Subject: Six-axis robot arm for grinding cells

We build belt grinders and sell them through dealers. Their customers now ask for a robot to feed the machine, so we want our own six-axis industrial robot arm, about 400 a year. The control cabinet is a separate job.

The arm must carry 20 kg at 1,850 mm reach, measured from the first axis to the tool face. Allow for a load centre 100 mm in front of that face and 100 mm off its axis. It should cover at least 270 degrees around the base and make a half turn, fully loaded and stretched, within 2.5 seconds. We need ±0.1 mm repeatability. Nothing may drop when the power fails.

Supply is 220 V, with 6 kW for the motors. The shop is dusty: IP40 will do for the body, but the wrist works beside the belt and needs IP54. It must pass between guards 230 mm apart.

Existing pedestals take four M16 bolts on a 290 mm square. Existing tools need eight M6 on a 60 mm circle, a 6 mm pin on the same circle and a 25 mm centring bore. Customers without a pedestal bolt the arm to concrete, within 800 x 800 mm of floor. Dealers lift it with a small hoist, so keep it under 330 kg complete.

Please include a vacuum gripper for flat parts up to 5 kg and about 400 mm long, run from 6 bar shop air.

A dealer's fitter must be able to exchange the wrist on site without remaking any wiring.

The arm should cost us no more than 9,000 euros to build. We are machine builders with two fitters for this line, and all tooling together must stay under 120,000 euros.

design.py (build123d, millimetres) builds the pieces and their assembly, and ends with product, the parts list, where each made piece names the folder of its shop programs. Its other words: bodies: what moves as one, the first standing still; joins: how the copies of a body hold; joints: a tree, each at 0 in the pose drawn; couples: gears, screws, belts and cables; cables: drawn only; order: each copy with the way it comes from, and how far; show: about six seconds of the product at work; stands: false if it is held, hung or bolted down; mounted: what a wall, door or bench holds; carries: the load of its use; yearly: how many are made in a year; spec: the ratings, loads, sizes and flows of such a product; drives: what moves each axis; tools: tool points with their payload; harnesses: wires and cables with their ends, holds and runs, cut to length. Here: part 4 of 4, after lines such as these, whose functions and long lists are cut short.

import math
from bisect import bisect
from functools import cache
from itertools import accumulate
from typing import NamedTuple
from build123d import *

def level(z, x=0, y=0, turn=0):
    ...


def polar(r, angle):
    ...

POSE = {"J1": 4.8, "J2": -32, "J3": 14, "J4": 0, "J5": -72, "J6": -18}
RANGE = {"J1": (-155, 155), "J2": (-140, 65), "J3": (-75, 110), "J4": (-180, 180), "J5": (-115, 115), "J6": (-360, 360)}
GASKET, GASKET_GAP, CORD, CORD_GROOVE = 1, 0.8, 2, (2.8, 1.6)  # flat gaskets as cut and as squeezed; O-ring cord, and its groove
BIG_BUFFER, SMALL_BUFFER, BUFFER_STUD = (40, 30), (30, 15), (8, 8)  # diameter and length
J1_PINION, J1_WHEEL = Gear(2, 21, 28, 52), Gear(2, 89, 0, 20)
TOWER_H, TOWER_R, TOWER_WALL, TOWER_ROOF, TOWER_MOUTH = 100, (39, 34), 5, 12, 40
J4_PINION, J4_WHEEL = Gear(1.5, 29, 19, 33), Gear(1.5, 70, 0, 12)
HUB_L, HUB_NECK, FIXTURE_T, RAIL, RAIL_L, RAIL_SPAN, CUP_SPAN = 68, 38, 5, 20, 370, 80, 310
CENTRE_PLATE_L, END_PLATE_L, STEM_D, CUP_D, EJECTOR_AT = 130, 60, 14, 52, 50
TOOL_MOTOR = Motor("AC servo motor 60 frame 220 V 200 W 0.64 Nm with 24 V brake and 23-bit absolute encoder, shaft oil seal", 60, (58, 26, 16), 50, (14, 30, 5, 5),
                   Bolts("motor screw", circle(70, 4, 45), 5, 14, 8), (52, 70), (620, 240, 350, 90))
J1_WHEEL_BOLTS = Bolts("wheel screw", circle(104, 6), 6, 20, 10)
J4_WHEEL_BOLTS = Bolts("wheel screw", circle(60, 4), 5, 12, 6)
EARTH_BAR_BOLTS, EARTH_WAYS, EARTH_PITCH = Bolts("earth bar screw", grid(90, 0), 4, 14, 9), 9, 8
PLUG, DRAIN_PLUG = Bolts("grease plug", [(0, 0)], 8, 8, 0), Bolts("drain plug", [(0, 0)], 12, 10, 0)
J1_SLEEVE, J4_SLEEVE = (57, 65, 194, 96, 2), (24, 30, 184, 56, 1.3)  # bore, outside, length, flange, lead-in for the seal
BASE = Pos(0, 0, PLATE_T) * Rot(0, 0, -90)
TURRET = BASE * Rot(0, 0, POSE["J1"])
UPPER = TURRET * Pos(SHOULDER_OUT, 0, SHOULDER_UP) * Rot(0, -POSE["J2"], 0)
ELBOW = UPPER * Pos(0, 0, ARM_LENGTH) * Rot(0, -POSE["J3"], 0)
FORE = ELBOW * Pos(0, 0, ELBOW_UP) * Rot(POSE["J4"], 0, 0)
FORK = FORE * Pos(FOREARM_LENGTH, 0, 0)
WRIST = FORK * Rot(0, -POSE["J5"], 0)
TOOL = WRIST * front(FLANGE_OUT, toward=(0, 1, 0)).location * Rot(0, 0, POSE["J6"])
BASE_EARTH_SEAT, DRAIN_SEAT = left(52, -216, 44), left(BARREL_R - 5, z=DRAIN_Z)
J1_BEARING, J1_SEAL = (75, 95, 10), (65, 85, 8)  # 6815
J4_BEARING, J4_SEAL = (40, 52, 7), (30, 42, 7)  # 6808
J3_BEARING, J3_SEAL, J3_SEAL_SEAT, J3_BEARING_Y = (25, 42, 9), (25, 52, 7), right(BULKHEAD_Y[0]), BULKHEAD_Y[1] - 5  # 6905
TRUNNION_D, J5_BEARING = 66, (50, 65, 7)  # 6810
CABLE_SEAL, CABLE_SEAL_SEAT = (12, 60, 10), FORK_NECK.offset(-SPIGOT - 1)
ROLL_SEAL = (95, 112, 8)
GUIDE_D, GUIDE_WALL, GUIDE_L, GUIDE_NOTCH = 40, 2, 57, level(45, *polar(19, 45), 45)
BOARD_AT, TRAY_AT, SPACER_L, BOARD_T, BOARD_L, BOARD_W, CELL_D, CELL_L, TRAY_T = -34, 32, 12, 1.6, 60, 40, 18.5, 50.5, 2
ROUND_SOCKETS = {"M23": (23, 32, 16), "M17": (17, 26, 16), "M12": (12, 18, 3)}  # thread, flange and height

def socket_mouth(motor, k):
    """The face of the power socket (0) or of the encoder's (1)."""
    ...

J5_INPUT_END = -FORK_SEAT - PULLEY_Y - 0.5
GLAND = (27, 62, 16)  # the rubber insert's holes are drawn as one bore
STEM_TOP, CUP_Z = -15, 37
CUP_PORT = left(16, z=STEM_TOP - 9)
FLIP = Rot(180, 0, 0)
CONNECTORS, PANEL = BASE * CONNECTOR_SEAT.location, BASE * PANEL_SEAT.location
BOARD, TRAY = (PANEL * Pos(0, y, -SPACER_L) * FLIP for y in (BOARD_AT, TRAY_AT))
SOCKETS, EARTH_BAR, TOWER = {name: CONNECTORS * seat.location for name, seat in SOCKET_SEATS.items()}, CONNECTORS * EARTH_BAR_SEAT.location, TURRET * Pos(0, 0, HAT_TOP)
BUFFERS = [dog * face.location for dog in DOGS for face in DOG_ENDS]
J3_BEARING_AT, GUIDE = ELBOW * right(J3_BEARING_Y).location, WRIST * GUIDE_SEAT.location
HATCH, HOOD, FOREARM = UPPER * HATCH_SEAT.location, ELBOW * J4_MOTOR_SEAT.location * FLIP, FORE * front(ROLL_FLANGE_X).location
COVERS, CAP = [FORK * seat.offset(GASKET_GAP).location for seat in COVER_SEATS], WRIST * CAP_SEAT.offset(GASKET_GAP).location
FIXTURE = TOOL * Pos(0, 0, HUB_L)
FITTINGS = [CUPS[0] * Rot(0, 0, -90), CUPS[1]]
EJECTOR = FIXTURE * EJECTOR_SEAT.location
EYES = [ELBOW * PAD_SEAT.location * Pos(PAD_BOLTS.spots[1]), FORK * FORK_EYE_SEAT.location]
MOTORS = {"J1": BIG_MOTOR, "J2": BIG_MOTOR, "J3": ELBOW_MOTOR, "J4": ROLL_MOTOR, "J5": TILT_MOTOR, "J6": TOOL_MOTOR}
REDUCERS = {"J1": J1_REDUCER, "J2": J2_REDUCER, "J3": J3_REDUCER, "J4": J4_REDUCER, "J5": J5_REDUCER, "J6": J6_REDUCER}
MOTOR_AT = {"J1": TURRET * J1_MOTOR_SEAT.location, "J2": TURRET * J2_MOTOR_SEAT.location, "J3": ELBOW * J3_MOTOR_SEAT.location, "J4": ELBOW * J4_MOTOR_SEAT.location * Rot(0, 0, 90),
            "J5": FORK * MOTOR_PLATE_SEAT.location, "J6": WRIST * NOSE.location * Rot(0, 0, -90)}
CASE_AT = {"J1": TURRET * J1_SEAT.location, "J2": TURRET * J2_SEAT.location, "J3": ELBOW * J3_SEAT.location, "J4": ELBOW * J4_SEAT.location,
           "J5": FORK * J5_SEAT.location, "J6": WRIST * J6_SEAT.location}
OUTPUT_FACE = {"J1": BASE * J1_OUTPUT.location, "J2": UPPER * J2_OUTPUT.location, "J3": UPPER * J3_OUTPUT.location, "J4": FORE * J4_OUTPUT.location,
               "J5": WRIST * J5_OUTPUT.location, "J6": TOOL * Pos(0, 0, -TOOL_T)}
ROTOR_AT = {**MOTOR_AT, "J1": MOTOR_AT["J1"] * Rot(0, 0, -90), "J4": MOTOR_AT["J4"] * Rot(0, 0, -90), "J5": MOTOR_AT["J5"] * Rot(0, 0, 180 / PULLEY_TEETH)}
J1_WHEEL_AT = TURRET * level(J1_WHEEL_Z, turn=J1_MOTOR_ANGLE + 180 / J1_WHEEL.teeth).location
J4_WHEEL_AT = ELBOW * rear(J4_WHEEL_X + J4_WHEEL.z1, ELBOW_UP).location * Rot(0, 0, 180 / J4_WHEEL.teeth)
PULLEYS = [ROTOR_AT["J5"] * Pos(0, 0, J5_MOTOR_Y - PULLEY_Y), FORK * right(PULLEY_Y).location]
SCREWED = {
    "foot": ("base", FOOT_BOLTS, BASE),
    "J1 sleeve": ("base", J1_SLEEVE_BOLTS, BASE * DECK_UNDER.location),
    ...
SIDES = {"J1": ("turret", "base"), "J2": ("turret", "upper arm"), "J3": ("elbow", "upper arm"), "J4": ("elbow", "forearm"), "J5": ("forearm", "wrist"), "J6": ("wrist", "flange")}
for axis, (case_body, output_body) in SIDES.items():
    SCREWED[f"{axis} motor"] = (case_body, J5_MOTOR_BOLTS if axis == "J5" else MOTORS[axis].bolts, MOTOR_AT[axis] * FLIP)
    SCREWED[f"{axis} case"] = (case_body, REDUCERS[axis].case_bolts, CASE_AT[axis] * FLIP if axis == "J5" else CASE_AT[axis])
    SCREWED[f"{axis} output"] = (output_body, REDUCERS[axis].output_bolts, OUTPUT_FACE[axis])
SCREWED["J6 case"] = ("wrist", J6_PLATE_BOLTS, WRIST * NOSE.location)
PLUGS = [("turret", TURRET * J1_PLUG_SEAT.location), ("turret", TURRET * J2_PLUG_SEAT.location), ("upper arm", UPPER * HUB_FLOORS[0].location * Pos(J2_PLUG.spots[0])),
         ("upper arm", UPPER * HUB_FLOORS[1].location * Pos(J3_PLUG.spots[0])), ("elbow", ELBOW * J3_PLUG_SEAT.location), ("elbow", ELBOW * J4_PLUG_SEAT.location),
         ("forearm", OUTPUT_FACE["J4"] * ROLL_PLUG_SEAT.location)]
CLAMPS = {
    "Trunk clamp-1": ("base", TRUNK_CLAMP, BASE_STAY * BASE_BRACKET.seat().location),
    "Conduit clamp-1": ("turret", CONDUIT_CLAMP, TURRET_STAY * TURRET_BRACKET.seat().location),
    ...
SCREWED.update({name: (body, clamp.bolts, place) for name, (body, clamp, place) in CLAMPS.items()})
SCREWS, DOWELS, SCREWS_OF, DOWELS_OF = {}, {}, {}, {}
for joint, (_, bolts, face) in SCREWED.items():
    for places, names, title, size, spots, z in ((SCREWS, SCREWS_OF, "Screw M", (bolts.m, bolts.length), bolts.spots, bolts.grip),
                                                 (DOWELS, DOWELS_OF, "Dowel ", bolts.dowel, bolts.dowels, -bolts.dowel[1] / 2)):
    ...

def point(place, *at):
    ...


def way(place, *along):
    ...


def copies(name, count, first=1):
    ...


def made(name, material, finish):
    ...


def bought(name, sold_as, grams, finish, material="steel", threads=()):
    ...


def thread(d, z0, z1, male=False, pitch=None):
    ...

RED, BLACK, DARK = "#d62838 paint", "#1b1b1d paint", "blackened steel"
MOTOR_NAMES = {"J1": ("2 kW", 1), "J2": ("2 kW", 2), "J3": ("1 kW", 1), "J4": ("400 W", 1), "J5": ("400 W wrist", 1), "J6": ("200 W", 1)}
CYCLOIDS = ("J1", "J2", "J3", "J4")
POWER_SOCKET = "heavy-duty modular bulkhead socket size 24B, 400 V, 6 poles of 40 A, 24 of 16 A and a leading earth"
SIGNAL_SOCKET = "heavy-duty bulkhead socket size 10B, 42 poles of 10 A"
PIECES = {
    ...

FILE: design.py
    **made("J1 sleeve", "steel C45", DARK), **made("J4 sleeve", "steel C45", DARK), **made("Collar", "steel C45", DARK), **made("Roll flange", "steel C45", RED),
    **made("Trunnion", "steel C45", DARK), **made("J6 motor plate", "steel C45", DARK), **made("Tool flange", "steel C45", DARK), **made("Fixture hub", "steel C45", DARK),
    **made("J1 pinion", "alloy steel 42CrMo4", "steel"), **made("J1 wheel", "alloy steel 42CrMo4", "steel"),
    **made("J4 pinion", "alloy steel 42CrMo4", "steel"), **made("J4 wheel", "alloy steel 42CrMo4", "steel"),
    **made("Motor pulley", "aluminium 6061-T6", "anodised aluminium"), **made("Driven pulley", "aluminium 6061-T6", "anodised aluminium"),
    **made("Connector plate", "mild steel S235", BLACK), **made("Battery panel", "steel DC01", BLACK), **made("Battery tray", "steel DC01", "zinc steel"),
    **made("Arm hatch", "mild steel S235", RED), **made("J5 motor plate", "mild steel S235", "zinc steel"),
    **made("Pinion disc", "mild steel S235", "zinc steel"), **made("Shaft disc", "steel DC01", "zinc steel"), **made("Pulley disc", "steel DC01", "zinc steel"),
    **made("Base bracket", "mild steel S235", BLACK), **made("Turret bracket", "mild steel S235", BLACK), **made("Hub bracket", "mild steel S235", BLACK),
    **made("Centre plate", "aluminium 6061-T6", "aluminium"), **made("Cup plate", "aluminium 6061-T6", "aluminium"), **made("Rail", "aluminium 6063-T6", "anodised aluminium"),
    **made("Cover gasket", "rubber NBR", "black rubber"), **made("Cap gasket", "rubber NBR", "black rubber"), **made("Battery board", "FR4", "green plastic"),
    **bought("Floor anchor", "wedge anchor M16 with nut and washer", 140, "zinc steel"),
    **bought("Socket housing", POWER_SOCKET, 230, "grey paint", "aluminium"), **bought("Socket insert", POWER_SOCKET, 150, "light grey plastic", "PC"),
    **bought("Signal housing", SIGNAL_SOCKET, 160, "grey paint", "aluminium"), **bought("Signal insert", SIGNAL_SOCKET, 65, "light grey plastic", "PC"),
    **bought("Earth bar", "earth terminal bar, 9 ways to 6 mm2", 70, "brass", "brass"),
    **bought("Cable gland", "split flange cable gland with strain relief and a rubber insert for 13 cables, IP54", 40, "black plastic", "PA6"),
    **bought("Spacer", "hexagon spacer M3 x 12, tapped through", 2, "brass", "brass", thread(3, SPACER_L, 0)),
    **bought("Cell", "lithium thionyl chloride primary cell ER18505 3.6 V with leads", 30, "blue plastic"),
    "Cell tie": {"bought": "cable tie 3.6 x 150", "grams": 1, "finish": "white plastic", "material": "PA6", "flexible": True},
    **bought("Belt", "toothed belt HTD 425-5M-8, 85 teeth", 14, "black rubber", "rubber CR"),
    **bought("Hose eye", "eye bolt DIN 580 M8", 50, "zinc steel", threads=thread(8, 0, -11, True)),
    **bought("Slot nut", "slot nut M5 for slot 6", 2, "zinc steel", threads=thread(5, 1.8, 5.2)),
    **bought("Cup holder", "spring plunger M14x1 with 52 mm bellows suction cup", 85, "chrome", "brass", thread(STEM_D, FIXTURE_T, -12, True, 1) + thread(5, STEM_TOP, STEM_TOP + 6)),
    **bought("Hose fitting", "swivel elbow push fitting M5 for 6 mm hose", 9, "chrome", "brass", thread(5, STEM_TOP, STEM_TOP + 4.5, True)),
    **bought("Suction cup", "spring plunger M14x1 with 52 mm bellows suction cup", 15, "white plastic", "silicone"),
    **bought("Cup nut", "thin nut M14x1", 6, "chrome", "brass", thread(STEM_D, 0, -5, pitch=1)),
    **bought("Ejector", "vacuum ejector 0.5 to 0.7 MPa with 6 mm push fittings", 45, "black plastic", "aluminium"),
    **bought("Cable seal", "split cable seal {}x{}x{} NBR".format(*CABLE_SEAL), 32, "black rubber", "rubber NBR"),
    **bought("Roll seal", "lip seal {}x{}x{} NBR".format(*ROLL_SEAL), 35, "black rubber", "rubber NBR"),
    **bought("J3 input seal", "lip seal {}x{}x{} NBR".format(*J3_SEAL), 14, "black rubber", "rubber NBR"),
    **{f"{name} O-ring": {"bought": f"ORING {bore}x{CORD}", "material": "rubber NBR"} for name, bore in (("J1 sleeve", J1_SLEEVE[1]), ("J4 sleeve", J4_SLEEVE[1]), ("J6", TOOL_MOTOR.pilot + 2))},
    "Button screw M3x6": {"bought": "ISO7380 M3x6"}, "Button screw M5x12": {"bought": "ISO7380 M5x12"},
    **{f"Screw M{m}x{length}": {"bought": f"ISO4762 M{m}x{length}"} for m, length in SCREWS},
    **{f"Dowel {d}x{length}": {"bought": f"ISO2338 {d}x{length}"} for d, length in DOWELS}}
for name, plug in (("Grease plug", PLUG), ("Drain plug", DRAIN_PLUG)):
    PIECES |= bought(name, f"socket screw plug M{plug.m} x {plug.length}, its thread coated with sealant", plug.m ** 3 / 250, DARK, threads=thread(plug.m, 0, -plug.length, True))
for (d, length), grams in ((BIG_BUFFER, (40, 23)), (SMALL_BUFFER, (10, 14))):
    unit = f"polyurethane stop buffer {d} x {length}, 95 Shore A, with an M8 stud"
    PIECES |= bought(f"Buffer {d}", unit, grams[0], "#4a3b28 plastic", "TPU") | bought(f"Buffer {d} stud", unit, grams[1], "zinc steel", threads=thread(BUFFER_STUD[0], 0, -BUFFER_STUD[1], True))
for name, (_, clamp, _) in CLAMPS.items():
    PIECES |= bought(name[:-2], f"hinged polyamide cable clamp {clamp.bore} mm", clamp.bore, "black plastic", "PA6")
for axis, code, size, grams in (("J1", 6815, J1_BEARING, 150), ("J3", 6905, J3_BEARING, 42), ("J4", 6808, J4_BEARING, 33), ("J5", 6810, J5_BEARING, 51)):
    for ring, share in (("outer", 2 / 3), ("inner", 1 / 3)):
        PIECES |= bought(f"{axis} bearing {ring}", "ball bearing {}-2RS {}x{}x{}".format(code, *size), grams * share, "steel")
for axis, size in (("J1", J1_SEAL), ("J4", J4_SEAL)):
    PIECES |= bought(f"{axis} sleeve seal", "lip seal {}x{}x{} NBR".format(*size), size[0] / 3, "black rubber", "rubber NBR")
for axis, motor in MOTORS.items():
    end = thread(motor.shaft[3], motor.shaft[1], motor.shaft[1] - 2.5 * motor.shaft[3])
    for part, grams in zip(("stator", "rotor", "brake", "encoder"), motor.grams):
        PIECES |= bought(f"Motor {MOTOR_NAMES[axis][0]} {part}", motor.name, grams, "steel" if part == "rotor" else BLACK, threads=end * (part == "rotor"))
INPUT_THREADS = {"J1": J1_WHEEL_BOLTS.threads(Plane.XY), "J4": J4_WHEEL_BOLTS.threads(Plane.XY), "J5": thread(5, -J5_INPUT_END, 12.5 - J5_INPUT_END)}
for axis, reducer in REDUCERS.items():
    unit, (output, drive) = f"{reducer.name}, {reducer.ratio}:1", ("reducer carrier", "input gear") if axis in CYCLOIDS else ("flexspline", "wave generator")
    PIECES |= bought(f"{axis} reducer case", unit, reducer.grams[0], DARK)
    PIECES |= bought(f"{axis} {output}", unit, reducer.grams[1], "steel", threads=reducer.output_bolts.threads(level(reducer.output[1])))
    PIECES |= bought(f"{axis} {drive}", unit, reducer.grams[2], "steel", threads=INPUT_THREADS.get(axis))
    PIECES |= bought(f"{axis} main bearing", unit, reducer.grams[3], "chrome")
    if axis == "J5":
        PIECES |= bought("J5 rear input bearing", unit, 18, "chrome") | bought("J5 front input bearing", unit, 6, "chrome") | bought("J5 input seal", unit, 2, "black rubber", "rubber NBR")
    if axis in CYCLOIDS:
        PIECES |= bought(f"{axis} main seal", unit, reducer.output[0] / 3, "black rubber", "rubber NBR")
        for part, bore in (("motor", MOTORS[axis].pilot + 2), ("case", reducer.back[0] + 2), ("carrier", reducer.ring)):
            PIECES[f"{axis} {part} O-ring"] = {"bought": f"ORING {bore}x{CORD}", "material": "rubber NBR"}


def motor_copies(axis, *parts):
    return ["Motor {0} {part}-{1}".format(*MOTOR_NAMES[axis], part=part) for part in parts or ("stator", "rotor", "brake", "encoder")]


def reducer_copies(axis):
    """Input, output, then what rides with the case."""
    if axis in CYCLOIDS:
        return [f"{axis} {part}" for part in ("input gear-1", "reducer carrier-1", "reducer case-1", "main bearing-1", "main bearing-2", "main seal-1")]
    return [f"{axis} {part}-1" for part in ("wave generator", "flexspline", "reducer case", "main bearing") + ("rear input bearing", "input seal") * (axis == "J5")]


BUFFER_COPIES = [[f"Buffer {d}-{k}", f"Buffer {d} stud-{k}"] for (d, _), count in ((BIG_BUFFER, 4), (SMALL_BUFFER, 2)) for k in range(1, count + 1)]
BODIES = {
    "base": ["Base-1"],
    "turret": ["Turret-1", "J1 bearing outer-1", "J1 sleeve seal-1", "Turret bracket-1", "Cable tower-1", "Cable gland-1", "Stop dog-1", *sum(BUFFER_COPIES[:2], [])],
    "upper arm": ["Upper arm-1", "Arm hatch-1", "J2 pressure plate-1", "J3 pressure plate-1", *copies("Hub bracket", 2), *copies("Stop dog", 2, 2), *sum(BUFFER_COPIES[2:], [])],
    "elbow": ["Elbow housing-1", "Motor hood-1", "J3 bearing outer-1", "J3 input seal-1", "J4 bearing outer-1", "J4 sleeve seal-1", "Collar-1", "Roll seal-1", "Hose eye-1"],
    "forearm": ["Forearm-1", "Roll flange-1", "J4 sleeve-1", "Wrist fork-1", "Cable seal-1", "J4 sleeve O-ring-1", *copies("Wrist cover", 2), *copies("Cover gasket", 2),
                "J5 motor plate-1", "Belt-1", "Trunnion-1", "J5 bearing inner-1", "Hose eye-2"],
    "wrist": ["Tilting body-1", "Cable guide-1", "J5 bearing outer-1", "J5 front input bearing-1", "Motor cap-1", "Cap gasket-1", "J6 motor plate-1", *copies("J6 O-ring", 2)],
    "flange": ["Tool flange-1", "Fixture hub-1", "Centre plate-1", "Ejector-1", *copies("Slot nut", 12),
               *[copy for name in ("Rail", "Cup plate", "Cup holder", "Suction cup", "Cup nut", "Hose fitting") for copy in copies(name, 2)]],
    "J1 input": ["J1 wheel-1", "J1 bearing inner-1"], "J1 rotor": ["J1 pinion-1", "Pinion disc-1"], "J2 rotor": [], "J3 rotor": ["J3 bearing inner-1"],
    "J4 input": ["J4 wheel-1", "J4 bearing inner-1"], "J4 rotor": ["J4 pinion-1", "Shaft disc-1", "Button screw M5x12-1"],
    "J5 input": ["Driven pulley-1", "Pulley disc-2", "Button screw M5x12-3"], "J5 rotor": ["Motor pulley-1", "Pulley disc-1", "Button screw M5x12-2"],
    "J6 rotor": ["Shaft disc-2", "Button screw M5x12-4"]}
INPUT_OF = {axis: f"{axis} input" if f"{axis} input" in BODIES else f"{axis} rotor" for axis in SIDES}
for axis, (case_body, output_body) in SIDES.items():
    drive, output, *case = reducer_copies(axis)
    BODIES[case_body] += case + motor_copies(axis, "stator", "brake", "encoder") + [f"{axis} motor O-ring-1", f"{axis} case O-ring-1"] * (axis in CYCLOIDS)
    BODIES[output_body] += [output] + [f"{axis} carrier O-ring-1"] * (axis in CYCLOIDS)
    BODIES[INPUT_OF[axis]].append(drive)
    BODIES[f"{axis} rotor"] += motor_copies(axis, "rotor")
for joint, (body, *_) in SCREWED.items():
    BODIES[body] += SCREWS_OF[joint] + DOWELS_OF[joint] + [joint] * (joint in CLAMPS)
for k, (body, _) in enumerate(PLUGS, 1):
    BODIES[body].append(f"Grease plug-{k}")

CHAIN = {"J1": ("base", "turret", CASE_AT["J1"], way(TURRET)), "J2": ("turret", "upper arm", CASE_AT["J2"], way(UPPER, 0, -1, 0)),
         "J3": ("upper arm", "elbow", CASE_AT["J3"], way(ELBOW, 0, -1, 0)), "J4": ("elbow", "forearm", CASE_AT["J4"], way(FORE, 1, 0, 0)),
         "J5": ("forearm", "wrist", WRIST, way(WRIST, 0, -1, 0)), "J6": ("wrist", "flange", OUTPUT_FACE["J6"], way(TOOL))}
SHAFTS = {"J1 input": J1_WHEEL_AT, "J4 input": J4_WHEEL_AT, "J5 input": PULLEYS[1], **{f"{axis} rotor": place for axis, place in ROTOR_AT.items()}}
JOINTS = [{"name": axis, "type": "hinge", "on": on, "moves": moves, "at": point(at), "axis": along, "range": [limit - POSE[axis] for limit in RANGE[axis]]}
          for axis, (on, moves, at, along) in CHAIN.items()]
JOINTS += [{"name": name, "type": "hinge", "on": SIDES[name[:2]][0], "moves": name, "at": point(place), "axis": way(place)} for name, place in SHAFTS.items()]
INPUT_SENSE = {"J1": -1, "J2": 1, "J3": -1, "J4": -1, "J5": -1, "J6": -1}
COUPLES = [{"follows": INPUT_OF[axis], "drive": axis, "ratio": INPUT_SENSE[axis] * reducer.ratio, "between": reducer_copies(axis)[:2], "unit": True} for axis, reducer in REDUCERS.items()]
COUPLES += [{"follows": "J1 rotor", "drive": "J1 input", "ratio": J1_WHEEL.teeth / J1_PINION.teeth, "between": ["J1 pinion-1", "J1 wheel-1"]},
            {"follows": "J4 rotor", "drive": "J4 input", "ratio": J4_WHEEL.teeth / J4_PINION.teeth, "between": ["J4 pinion-1", "J4 wheel-1"]},
            {"follows": "J5 rotor", "drive": "J5 input", "between": ["Motor pulley-1", "Driven pulley-1"], "belt": "Belt-1"}]

# N m rated and peak, and deg/s: the lesser of motor x ratio x efficiency and the reducer's rating.
RATINGS = {"J1": (980, 2450, 110), "J2": (980, 2500, 146), "J3": (412, 1030, 134), "J4": (66, 198, 273), "J5": (63, 137, 240), "J6": (38, 96, 375)}


def put(names, place=None, travel=60, along=(0, 0, 1)):
    """A step in which the copies come in along a place's own direction."""
    return {"put": [names] if isinstance(names, str) else names, **({"from": way(place, *along), "travel": travel} if place else {})}


def drive_in(*joints):
    return [put(SCREWS_OF[joint], SCREWED[joint][2], SCREWED[joint][1].length + 10) for joint in joints]


def lay_in(joint):
    """Screws that are laid into their pockets from the side, and then driven."""
    _, bolts, face = SCREWED[joint]
    return [{"put": [name], "path": [way(face, 0, 0, bolts.length + 2), way(face, x, y, 0)]} for name, (x, y) in zip(SCREWS_OF[joint], bolts.spots)]


def press_in(joint):
    """A joint's dowels go in on the bench, while an anvil can back the piece that takes them, so that no bearing carries the force."""
    return [put(DOWELS_OF[joint], SCREWED[joint][2], 25)] if DOWELS_OF[joint] else []


def fix(names, joint, travel=60):
    """The piece, then the screws of a joint."""
    return [put(names, SCREWED[joint][2], travel), *drive_in(joint)]


def group(name, *steps):
    return {"group": name, "steps": list(steps)}


def motor_group(axis, *on_shaft, screw_of=None):
    place = MOTOR_AT[axis]
    return group(f"{axis} drive", put(motor_copies(axis)), put(f"{axis} motor O-ring-1", place), *[put(name, place) for name in on_shaft], *drive_in(*[screw_of] * bool(screw_of)))


def reducer_group(axis, *steps):
    return group(f"{axis} reducer", put(reducer_copies(axis)[not steps:]), *press_in(f"{axis} output"),
                 put(f"{axis} case O-ring-1", CASE_AT[axis] * FLIP, 110), put(f"{axis} carrier O-ring-1", CASE_AT[axis]), *steps)


def bearing(axis):
    return [f"{axis} bearing outer-1", f"{axis} bearing inner-1"]


def clamp_on(*names):
    return [step for name in names for step in fix(name, name, 30)]


def stop(k):
    """A dog gets its two buffers, and is then screwed into its slot."""
    return [group(f"J{k} stop", put(f"Stop dog-{k}"), *[put(BUFFER_COPIES[i], BUFFERS[i], 20) for i in (2 * k - 2, 2 * k - 1)]), *fix(f"@J{k} stop", f"J{k} stop")]


EARTH_POINTS = ("base earth", "arm earth")
ORDER = [
    reducer_group("J1", *fix("J1 wheel-1", "J1 wheel"), put(bearing("J1"), J1_WHEEL_AT)),
    group("turret", put("Turret-1"), put("J1 sleeve seal-1", CASE_AT["J1"], 110), *fix("@J1 reducer", "J1 case", 110), *stop(1)),
    group("pedestal", put("Base-1"), put("@turret", BASE, 100), *drive_in("J1 output"),
          put("J1 sleeve O-ring-1", BASE * FLIP, 180), *fix("J1 sleeve-1", "J1 sleeve", 360)),
    put("Floor plate-1"), *press_in("foot"), put(copies("Floor anchor", 4), BASE), *fix("@pedestal", "foot"),
    group("connectors", put("Connector plate-1"), *fix(["Socket housing-1", "Socket insert-1"], "power socket"), *fix(["Signal housing-1", "Signal insert-1"], "signal socket"),
          *fix("Base bracket-1", "base bracket"), *clamp_on("Trunk clamp-1"), *fix("Earth bar-1", "earth bar")),
    {"put": ["Cable tower-1"], "path": [way(TOWER, 0, 0, 14), way(TOWER, *polar(110, 215), 0)]}, *drive_in("tower"),
    {"put": ["Turret bracket-1"], "path": [way(TURRET, 0, 0, 10), way(TURRET, 0, -130, 0)]}, *drive_in("turret bracket"), *clamp_on("Conduit clamp-1"),
    motor_group("J1", "J1 pinion-1", "Pinion disc-1", screw_of="J1 pinion"), *fix("@J1 drive", "J1 motor", 90),
    reducer_group("J2"), *fix("@J2 reducer", "J2 case", 80),
    motor_group("J2", "J2 input gear-1", screw_of="J2 gear"), *fix("@J2 drive", "J2 motor", 130),
    group("arm", put("Upper arm-1"), *stop(2), *stop(3)),
    put("@arm", CASE_AT["J2"], 100), put("J2 pressure plate-1", CASE_AT["J2"], 90), *drive_in("J2 output"),
    group("hatch", put("Arm hatch-1"), *clamp_on("Arm clamp-1")),
    reducer_group("J4", *fix("J4 wheel-1", "J4 wheel"), put(bearing("J4"), J4_WHEEL_AT)), reducer_group("J3"),
    group("J3 gear", put("J3 input gear-1"), put(bearing("J3"), J3_BEARING_AT, 100)),
    motor_group("J4", "J4 pinion-1", "Shaft disc-1", "Button screw M5x12-1"), motor_group("J3", "@J3 gear", screw_of="J3 gear"),
    group("roll flange", put("Roll flange-1"), *press_in("forearm")),
    group("elbow", put("Elbow housing-1"), put("J4 sleeve seal-1", CASE_AT["J4"], 140), put("@J4 reducer", CASE_AT["J4"], 130),
          *fix("Collar-1", "J4 case"), put("Roll seal-1", CASE_AT["J4"]), *fix("@roll flange", "J4 output"), put("J4 sleeve O-ring-1", FOREARM), *fix("J4 sleeve-1", "J4 sleeve", 200),
          *clamp_on("Wrist clamp-1", "Conduit clamp-4"), *fix("@J4 drive", "J4 motor"),
          put("J3 input seal-1", CASE_AT["J3"]), *fix("@J3 reducer", "J3 case", 80), *fix("@J3 drive", "J3 motor", 200)),
    put("@elbow", CASE_AT["J3"] * FLIP, 80), put("J3 pressure plate-1", CASE_AT["J3"]), *drive_in("J3 output"),
    *fix("Hub bracket-1", "lower bracket", 80), *fix("Hub bracket-2", "upper bracket"), *clamp_on("Conduit clamp-2", "Conduit clamp-3"),
    group("trunnion", put("Trunnion-1"), put(bearing("J5"), CASE_AT["J5"] * FLIP)),
    group("J6 drive", put("J6 motor plate-1"), put("J6 O-ring-1", MOTOR_AT["J6"] * FLIP), put("J6 O-ring-2", MOTOR_AT["J6"]),
          *fix(motor_copies("J6"), "J6 motor"), *[put(name, MOTOR_AT["J6"]) for name in ("J6 wave generator-1", "Shaft disc-2", "Button screw M5x12-4")],
          put(reducer_copies("J6")[1:], MOTOR_AT["J6"])),
    group("J5 drive", put("J5 motor plate-1"), *fix(motor_copies("J5"), "J5 motor"), put("Motor pulley-1", PULLEYS[0])),
    group("tilting body", put("Tilting body-1"), *press_in("J6 case")), group("tool flange", put("Tool flange-1"), *press_in("tool")),
    group("wrist", put("Wrist fork-1"), *press_in("fork"), put("@tilting body", FORK, 150, (1, 0, 0)), *fix([*reducer_copies("J5"), "J5 front input bearing-1"], "J5 case"), *drive_in("J5 output"),
          put("Cable guide-1", GUIDE), *fix("@trunnion", "trunnion"), *fix("@J6 drive", "J6 case", 130), *clamp_on("Loop clamp-1"), *fix("@tool flange", "J6 output"), put("Cable seal-1", FOREARM * FLIP)),
    # The harness comes in on the connector plate and is drawn through as far as the J4 sleeve; its hinged clamps are opened for it and shut again
    *fix("@connectors", "connector plate", 270), *[put(SCREWS_OF[name], SCREWED[name][2], 120) for name in EARTH_POINTS],
    *fix("@hatch", "hatch"), put("Cable gland-1", TOWER, 100, (*polar(1, 215), 0)), *drive_in("gland"),
    # The forearm goes on over the harness's tail. The wrist is held off while the tail's plugs pass its neck and the split seal is closed round the cables and pushed home
    *fix("Forearm-1", "forearm"), put("@wrist", FOREARM), *lay_in("fork"),
    *fix("@J5 drive", "J5 plate", 150), put("Driven pulley-1", PULLEYS[1]), put("Belt-1", PULLEYS[1]), put(copies("Pulley disc", 2), PULLEYS[1]), put(copies("Button screw M5x12", 2, 2), PULLEYS[1]),
    put("Cover gasket-1", COVERS[0]), put("Cover gasket-2", COVERS[1]), put("Cap gasket-1", CAP),
    put("Drain plug-1", BASE * DRAIN_SEAT.location), *[put(f"Grease plug-{k}", place, 80) for k, (_, place) in enumerate(PLUGS, 1)],
    *fix("Wrist cover-1", "belt cover"), *fix("Wrist cover-2", "cable cover"), *fix("Motor cap-1", "cap"), put("Motor hood-1", ELBOW, 100), *drive_in("hood"),
    group("battery", put("Battery panel-1"), put(copies("Spacer", 6), BOARD), put(copies("Button screw M3x6", 6), PANEL), put(["Battery board-1", "Battery tray-1"], BOARD),
          put(copies("Button screw M3x6", 6, 7), BOARD), put("Cell-1", TRAY), put("Cell-2", TRAY), {"put": copies("Cell tie", 2), "in_place": "tied"}),
    *fix("@battery", "panel"),
    *fix("Fixture hub-1", "tool"),
    group("fixture", put(copies("Rail", 2)), *[put([f"Slot nut-{k}", f"Slot nut-{k + 1}"], FIXTURE, RAIL_L, (0, 1, 0)) for k in (11, 9, 3, 1, 7, 5)],
          *fix("Centre plate-1", "centre plate"), *fix("Cup plate-1", "front plate"), *fix("Cup plate-2", "rear plate"), *fix("Ejector-1", "ejector"),
          put(["Cup holder-1", "Suction cup-1"], FIXTURE, 90), put(["Cup holder-2", "Suction cup-2"], FIXTURE, 90), put(copies("Cup nut", 2), EJECTOR), put(copies("Hose fitting", 2), EJECTOR)),
    *fix("@fixture", "hub"), put("Hose eye-1", EYES[0]), put("Hose eye-2", EYES[1])]

DOWEL_SEATS = {"foot": "Floor plate-1", "J1 output": "J1 reducer carrier-1", "J2 output": "J2 reducer carrier-1", "J3 output": "J3 reducer carrier-1",
               "forearm": "Roll flange-1", "fork": "Wrist fork-1", "J6 case": "Tilting body-1", "tool": "Tool flange-1"}

# The cabinet holds the drives, the contactors and the stop circuit; its two cables end at the base's sockets.
#   Power socket:  six servo amplifiers, 3 x 220 V: J1 and J2 9 A, J3 5 A, J4 and J5 2.8 A, J6 1.6 A, three times that for seconds;
#                  24 V from the brake relays: J1 and J2 0.9 A, J3 0.7 A, J4 to J6 0.3 A. The stop button drops contactors and relays, and the brakes close.
#                  J1 and J2 have the 40 A poles. The leading earth contact feeds the earth bar, and that each motor and the castings of base and upper arm.
#   Signal socket: 5 V 0.15 A from each amplifier to its encoder, an RS-485 pair back and a battery pair, twisted and screened.
#                  Each screen runs from the encoder's case over a pole of its own to the earthed shell of its amplifier.
#   Battery board: 3.6 V, 0.1 mA for each encoder, fused at 100 mA, looped in at the signal socket's pins.
# Axis: core size in mm2, the motor cable's diameter, motor amps, brake amps
SUPPLY = {"J1": (2.5, 10.5, 9, 0.9), "J2": (2.5, 10.5, 9, 0.9), "J3": (0.75, 7, 5, 0.7), "J4": (0.5, 6, 2.8, 0.3), "J5": (0.5, 6, 2.8, 0.3), "J6": (0.5, 6, 1.6, 0.3)}
BRAKE_MM2 = 0.34
COIL_R, HOSE = 19, {"kind": "orange PU hose 6x4", "d": 6}


def end(on, by, place, at, out=(0, 0, 1), row=(1, 0, 0), **more):
    return {"on": on, "by": by, "at": point(place, *at), "out": way(place, *out), "row": way(place, *row), **more}


def led(place, *points):
    return [point(place, *p) for p in points]


def coiled(*line):
    """Points and directions on a spiral about a centre line; each stretch is its body, its first point and its turns."""
    through, side = [], Vector(1, 0, 0)
    for (body, a, turns), (_, b, _) in zip(line, line[1:]):
        rise = (Vector(b) - Vector(a)) / turns
        along = rise.normalized()
        side = (side - along * side.dot(along)).normalized()
        for k in range(4 * turns):
            out = side.rotate(Axis((0, 0, 0), along), 90 * k) * COIL_R
            at, heading = Vector(a) + rise * (k / 4) + out, (along.cross(out) + rise / math.tau).normalized()
            through.append([body, [round(v, 1) for v in at], [round(v, 3) for v in heading]])
    return through


def motor_cores(axis):
    mm2, _, amps, brake_amps = SUPPLY[axis]
    return [(f"{axis} U", mm2, "red", amps), (f"{axis} V", mm2, "white", amps), (f"{axis} W", mm2, "black", amps), ("PE", mm2, "green-yellow", 0),
            (f"{axis} BRAKE+", BRAKE_MM2, "brown", brake_amps), (f"{axis} BRAKE-", BRAKE_MM2, "blue", brake_amps)]


def encoder_cable(axis, start, first, to):
    cores = [(f"{axis} +5V", "red", 0.15), (f"{axis} 0V", "black", 0.15), (f"{axis} SD+", "blue", 0), (f"{axis} SD-", "white", 0), ("VBAT", "brown", 0.001), ("GND", "grey", 0.001),
             (f"{axis} SCREEN", "green", 0)]
    return {"kind": "3x2x0.14 screened robot cable", "d": 4, "from": start, "to": to, "cores": [[net, str(first + pin), str(pin), colour, load] for pin, (net, colour, load) in enumerate(cores, 1)]}


def motor_ends(axis, **more):
    motor, place = MOTORS[axis], MOTOR_AT[axis]
    angled = {"exit": way(place, 0, -1, 0), "row": (0, 1, 0)} if motor.plugs[0][:3] in ROUND_SOCKETS else {}
    return {f"{axis} {name}": end(on, motor.plugs[k], place * socket_mouth(motor, k).location, (0, 0, 0), keyed=f"label {axis}", **angled, **more)
            for k, (name, on) in enumerate(zip(("motor", "encoder"), motor_copies(axis, "brake" if motor.rear else "stator", "brake")))}


def wrist_plugs(side, other):
    """The two plug pairs under the fork's left cover, at which the J6 lead parts from the arm's harness."""
    return {name: {"by": by, "body": "forearm", "at": point(FORK, -140, 76, z), "out": way(FORK, side, 0, 0), "row": way(FORK, 0, 1, 0), "mates": f"{other}.{name}", "keyed": "label J6"}
            for name, by, z in zip(("J6 power pair", "J6 signal pair"), TOOL_MOTOR.plugs, (32, 18))}


def held(*names):
    return {name: {"by": name, "at": point(CLAMPS[name][2], 0, 0, CLAMPS[name][1].height), "along": way(CLAMPS[name][2], 0, 1, 0)} for name in names}


ENDS = {name: end(f"{title} housing-1", f"heavy-duty {poles}", SOCKETS[name], (0, 0, -8), (0, 0, -1), drawn=f"{title} insert-1", amps=amps)
        for name, title, poles, amps in (("power", "Socket", 31, 16), ("signal", "Signal", 42, 10))}
ENDS["earth bar"] = end("Earth bar-1", "ferrule", EARTH_BAR, (0, 0, EARTH_BAR_BOLTS.grip), pitch=EARTH_PITCH)
for name in EARTH_POINTS:
    ENDS[name] = end(SCREWS_OF[name][0], "ring M6", SCREWED[name][2], (0, 0, 0), (0, -1, 0), (0, 0, 1))
ENDS["battery"] = {"board": "Battery board-1", "ref": "J3"}
# The motor cables are sheathed wherever they lie in the open. Their jackets end under the tower's gland, and the cores hang loose through J1, to take its twist
ENDS["jackets"] = {"by": "strip", "body": "turret", "at": point(TOWER, 0, 0, TOWER_H - 8), "along": way(TOWER)}
WIRES = [["PE", "power.PE", "earth bar.1", "4 mm2 flex green-yellow"], ["PE", "earth bar.2", "base earth.1", "2.5 mm2 flex green-yellow"],
         ["PE", "earth bar.3", "arm earth.1", "0.75 mm2 flex green-yellow"]]
CABLES = []
for k, (axis, (mm2, d, *_)) in enumerate(SUPPLY.items()):
    power, signal = ("J6 power pair", "J6 signal pair") if axis == "J6" else (f"{axis} motor", f"{axis} encoder")
    poles = [*(f"power.{3 * k + pin}" for pin in (1, 2, 3)), f"earth bar.{k + 4}", *(f"power.{2 * k + pin}" for pin in (19, 20))]
    WIRES += [[net, pole, f"jackets.{6 * k + pin}", f"{size} mm2 flex {colour}", load] for pin, (pole, (net, size, colour, load)) in enumerate(zip(poles, motor_cores(axis)), 1)]
    WIRES += [[net, f"battery.{2 * k + pin}", f"signal.{7 * k + 4 + pin}", f"AWG26 {colour}", 0.001] for pin, net, colour in ((1, "VBAT", "red"), (2, "GND", "black"))]
    CABLES += [{"kind": f"4x{mm2} PUR robot cable with brake pair", "d": d, "from": "jackets", "to": power,
                "cores": [[net, str(6 * k + pin), str(pin), f"{colour} {size} mm2", load] for pin, (net, size, colour, load) in enumerate(motor_cores(axis), 1)]},
               encoder_cable(axis, "signal", 7 * k, signal)]
for axis in CYCLOIDS:
    ENDS |= motor_ends(axis, fitted_in_place=True)
ENDS |= motor_ends("J5", after="Belt-1") | wrist_plugs(-1, "J6 lead")

HOLDS = held(*(name for name in CLAMPS if name != "Loop clamp-1"))
HOLDS["Cable gland-1"] = {"by": "Cable gland-1", "at": point(TOWER, 0, 0, TOWER_H + GLAND[2] / 2), "along": way(TOWER)}
HOLDS["Cable seal-1"] = {"by": "Cable seal-1", "at": point(FORK * CABLE_SEAL_SEAT.location, 0, 0, -CABLE_SEAL[2] / 2), "along": way(FORK, 1, 0, 0)}
HOLDS["fan"] = {"tie": "Base bracket-1", "at": point(BASE, -165, 0, 48), "along": way(BASE, 1, 0, 0)}

HARNESSES = [
    {"name": "Arm", "after": "@connectors", "ends": ENDS, "holds": HOLDS, "wires": WIRES, "cables": CABLES,
     "runs": [{"via": ["power", 145, "fan"], "cover": "ties"},
              {"via": ["signal", 190, "fan"], "cover": "ties"},
              {"via": ["earth bar", 155, "fan"], "cover": "ties"},
              ["fan", 140, "base earth"],
              {"via": ["signal", 150, "battery"], "cover": "ties"},
              {"via": ["fan", 108, *led(BASE, (-115, 0, 57)), "Trunk clamp-1"], "cover": "ties"},
              ["Trunk clamp-1", 440, *led(BASE, (-10, 0, 65), (0, 0, 110), (0, 0, 340)), "jackets", 16, "Cable gland-1"],
              ["Cable gland-1", 260, *led(TURRET, (-25, -15, 510), (-70, -50, 470)), "J1 motor"],
              ["Cable gland-1", 215, *led(TURRET, (-25, -15, 515)), "J1 encoder"],
              ["Cable gland-1", 315, *led(TURRET, (22, 35, 510), (45, 75, 440)), "J2 motor"],
              ["Cable gland-1", 355, *led(TURRET, (22, 40, 520), (55, 120, 440)), "J2 encoder"],
              {"via": ["Cable gland-1", 205, *led(TURRET, (0, -35, 505)), "Conduit clamp-1"], "cover": "braid"},
              {"via": ["Conduit clamp-1", 435, *led(TURRET, (8, -165, 366), (55, -200, 358), (95, -210, 420)), "Conduit clamp-2"], "cover": "conduit 23"},
              {"via": ["Conduit clamp-2", 455, *led(UPPER, (0, -155, 60), (0, -190, 250)), "Arm clamp-1"], "cover": "braid"},
              ["Arm clamp-1", 90, "arm earth"],
              {"via": ["Arm clamp-1", 350, *led(UPPER, (2, -177, 610), (4, -163, 670)), "Conduit clamp-3"], "cover": "braid"},
              {"via": ["Conduit clamp-3", 360, *led(ELBOW, (-30, -215, 60), (-28, -185, 116), (-12, -110, 118)), "Conduit clamp-4"], "cover": "conduit 23"},
              ["Conduit clamp-4", 310, *led(ELBOW, (-35, 40, 115), (-98, 125, 100)), "J3 motor"],
              ["Conduit clamp-4", 345, *led(ELBOW, (-40, 60, 120), (-98, 180, 80)), "J3 encoder"],
              ["Conduit clamp-4", 165, *led(ELBOW, (0, 30, 116)), "J4 motor"],
              ["Conduit clamp-4", 150, *led(ELBOW, (-12, 30, 120)), "J4 encoder"],
              {"via": ["Conduit clamp-4", 80, *led(ELBOW, (-2, -11, 103)), "Wrist clamp-1"], "cover": "braid"},
              ["Wrist clamp-1", 610, *led(FORE, (90, 0, 0), (270, 0, 0)), "Cable seal-1"],
              ["Cable seal-1", 190, *led(FORK, (-194, 25, -10), (-180, 68, -16), (-145, 84, -14)), "J5 motor"],
              ["Cable seal-1", 190, *led(FORK, (-194, 25, -3), (-180, 68, -3), (-145, 84, 0)), "J5 encoder"],
              ["Cable seal-1", 130, *led(FORK, (-194, 25, 12), (-183, 62, 26)), "J6 power pair"],
              ["Cable seal-1", 130, *led(FORK, (-194, 25, 5), (-183, 62, 14)), "J6 signal pair"]]},
    # Between its clamp on the fork and its tie on the guide, the J6 lead lies in a turn and a half round J5, which winds and unwinds like a clock spring
    {"name": "J6 lead", "after": "@tool flange", "ends": motor_ends("J6") | wrist_plugs(1, "Arm"),
     "holds": {**held("Loop clamp-1"), "guide": {"tie": "Cable guide-1", "at": point(GUIDE * GUIDE_NOTCH.location, 0, 0, 4.5), "along": way(GUIDE * GUIDE_NOTCH.location, -0.5, 0.85, -0.15)}},
     "wires": [[net, f"J6 power pair.{pin}", f"J6 motor.{pin}", f"{size} mm2 flex {colour}", load] for pin, (net, size, colour, load) in enumerate(motor_cores("J6"), 1)],
     "cables": [encoder_cable("J6", "J6 signal pair", 0, "J6 encoder")],
     "runs": [["J6 power pair", 60, "Loop clamp-1"], ["J6 signal pair", 58, "Loop clamp-1"],
              {"via": ["Loop clamp-1", 350, *led(FORK, (0, 73, 33), (33, 73, 0), (0, 76, -33), (-33, 82, 0), (0, 86, 33), (33, 87, 0)), "guide"], "cover": "sleeve"},
              ["guide", 56, "J6 motor"], ["guide", 59, "J6 encoder"]]},

    *[{"name": f"Cell {k}", "ends": {"cell": end(f"Cell-{k}", "lead", TRAY, (side * CELL_L / 2, -side * CELL_D / 2, TRAY_T + CELL_D / 2), (side, 0, 0), (0, 1, 0)),
                                     "board": {"board": "Battery board-1", "ref": f"J{k}", "keyed": "either cell suits either socket"}},
       "after": "Cell tie-2", "runs": [["cell", 85, "board"]], "wires": [[f"CELL{k}", "cell.1", "board.1", "AWG24 red"], ["GND", "cell.2", "board.2", "AWG24 black"]]} for k, side in ((1, -1), (2, 1))]]
HARNESSES += [
    {"name": f"Vacuum {k}", "runs": [["ejector", length, *led(FIXTURE, *points), "cup"]], "cables": [{**HOSE, "from": "ejector", "to": "cup"}],
     "ends": {"ejector": end("Ejector-1", "fitting", EJECTOR, (30 * side, -9, 8), (side, 0, 0), (0, 0, 1)), "cup": end(f"Hose fitting-{k}", "fitting", FITTINGS[k - 1] * CUP_PORT.location, (0, 0, 0))}}
    for k, side, length, points in ((1, 1, 160, [(72, 105, -16)]), (2, -1, 240, [(-60, 30, -14), (-45, -50, -20)]))]

# Air comes from a solenoid valve at the cabinet, in a bought spiral hose that is tied to the two eyes.
SPIRAL_HOSE = {"d": 6, "finish": "#ff5a28 plastic", "through": [
    ["base", point(BASE, -450, -480, 3), way(BASE, 0.4, 0.9, 0)],
    *coiled(("base", point(BASE, -404, -374, 26), 5), ("base", point(BASE, -367, -292, 120), 3), ("base", point(BASE, -319, -227, 250), 3), ("base", point(BASE, -245, -172, 400), 3),
            ("turret", point(BASE, -150, -110, 540), 4), ("upper arm", point(UPPER, -130, -110, 150), 3), ("upper arm", point(UPPER, -100, -145, 400), 4),
            ("upper arm", point(UPPER, -110, -110, 640), 3), ("elbow", point(ELBOW, -125, -10, 40), 3), ("elbow", point(ELBOW, -70, 85, 125), 3), ("elbow", point(ELBOW, 70, 90, 205), 0)),
    ["elbow", point(EYES[0], 0, 0, 18), way(EYES[0], 1, 0, 0)],
    *coiled(("elbow", point(FORE, 150, 45, 160), 2), ("elbow", point(FORE, 220, 45, 152), 3), ("forearm", point(FORE, 359, 45, 99), 3), ("forearm", point(FORE, 481, 25, 90), 4),
            ("forearm", point(FORE, 640, 5, 86), 0)),
    ["forearm", point(EYES[1], 0, 0, 18), way(EYES[1], 1, 0, 0)],
    *coiled(("forearm", point(FORK, -120, 4, 86), 4), ("forearm", point(FORK, 10, 20, 92), 1), ("wrist", point(WRIST, -50, 20, 84), 3), ("wrist", point(WRIST, 40, 20, 100), 3),
            ("wrist", point(WRIST, 115, 20, 92), 0)),
    ["flange", point(EJECTOR, 0, -9, 26), way(EJECTOR, 0, 0, -1)]]}

product = {
    "name": "Six-axis industrial robot arm, 20 kg, 1,850 mm",
    "yearly": 400,
    "pieces": PIECES,
    "bodies": BODIES,
    # Of each ball bearing the inner ring is pressed on; the outer slides in its seat, as the reducer locates the joint
    "joins": [["J1 bearing inner-1", "J1 wheel-1", "press"], ["J1 sleeve seal-1", "Turret-1", "press"],
              ["J3 bearing inner-1", "J3 input gear-1", "press"], ["J3 input seal-1", "Elbow housing-1", "press"],
              ["J4 bearing inner-1", "J4 wheel-1", "press"], ["J4 sleeve seal-1", "Elbow housing-1", "press"],
              ["J5 bearing inner-1", "Trunnion-1", "press"], ["Roll seal-1", "Collar-1", "press"], ["Cable seal-1", "Wrist fork-1", "press"],
              *[[pin, seat, "press"] for joint, seat in DOWEL_SEATS.items() for pin in DOWELS_OF[joint]],
              *[[tie, held, "tie"] for tie in copies("Cell tie", 2) for held in ("Battery tray-1", "Cell-1", "Cell-2")]],
    "joints": JOINTS,
    "couples": COUPLES,
    "drives": [{"joint": axis, "by": motor_copies(axis, "stator", "rotor"), "rated": rated, "peak": peak, "speed": speed, "brake": True} for axis, (rated, peak, speed) in RATINGS.items()],
    "tools": [{"on": "Tool flange-1", "at": point(TOOL), "payload_kg": 20}],
    "carries": [{"on": ["Tool flange-1"], "newtons": 200}],
    "harnesses": HARNESSES,
    "cables": [SPIRAL_HOSE],
    "order": ORDER,
    "show": [{"move": {"J2": -4, "J3": -1, "J5": 5}, "seconds": 0.6},
             {"move": {"J2": 30, "J3": -10, "J5": -20}, "seconds": 1},
             {"move": {"J1": 85, "J2": 15, "J3": 10, "J4": 45, "J5": 50, "J6": 108}, "seconds": 1.6},
             {"move": {"J1": 95, "J2": 8, "J3": 0, "J4": -45, "J5": 105, "J6": 200}, "seconds": 1.2},
             {"move": {"J1": 0, "J2": 25, "J3": -10, "J4": 0, "J5": -15, "J6": 0}, "seconds": 1.6},
             {"move": {"J2": 0, "J3": 0, "J5": 0}, "seconds": 0.8}],
    "stands": False,
    "mounted": ["Floor plate-1", *copies("Floor anchor", 4)],
    "spec": {"grams": 230000 + 50500 + 2000,
             "volts": 220, "watts": 6000, "ip": 40, "mates": [["Tool flange-1", "PCD 60"], ["Base-1", "holes 290"]],
             "flows": [{"of": "air", "bar": 6, "in": point(EJECTOR, 0, -9, 24), "out": point(EJECTOR, 0, -15, 8), "bore": 2.5}]}}
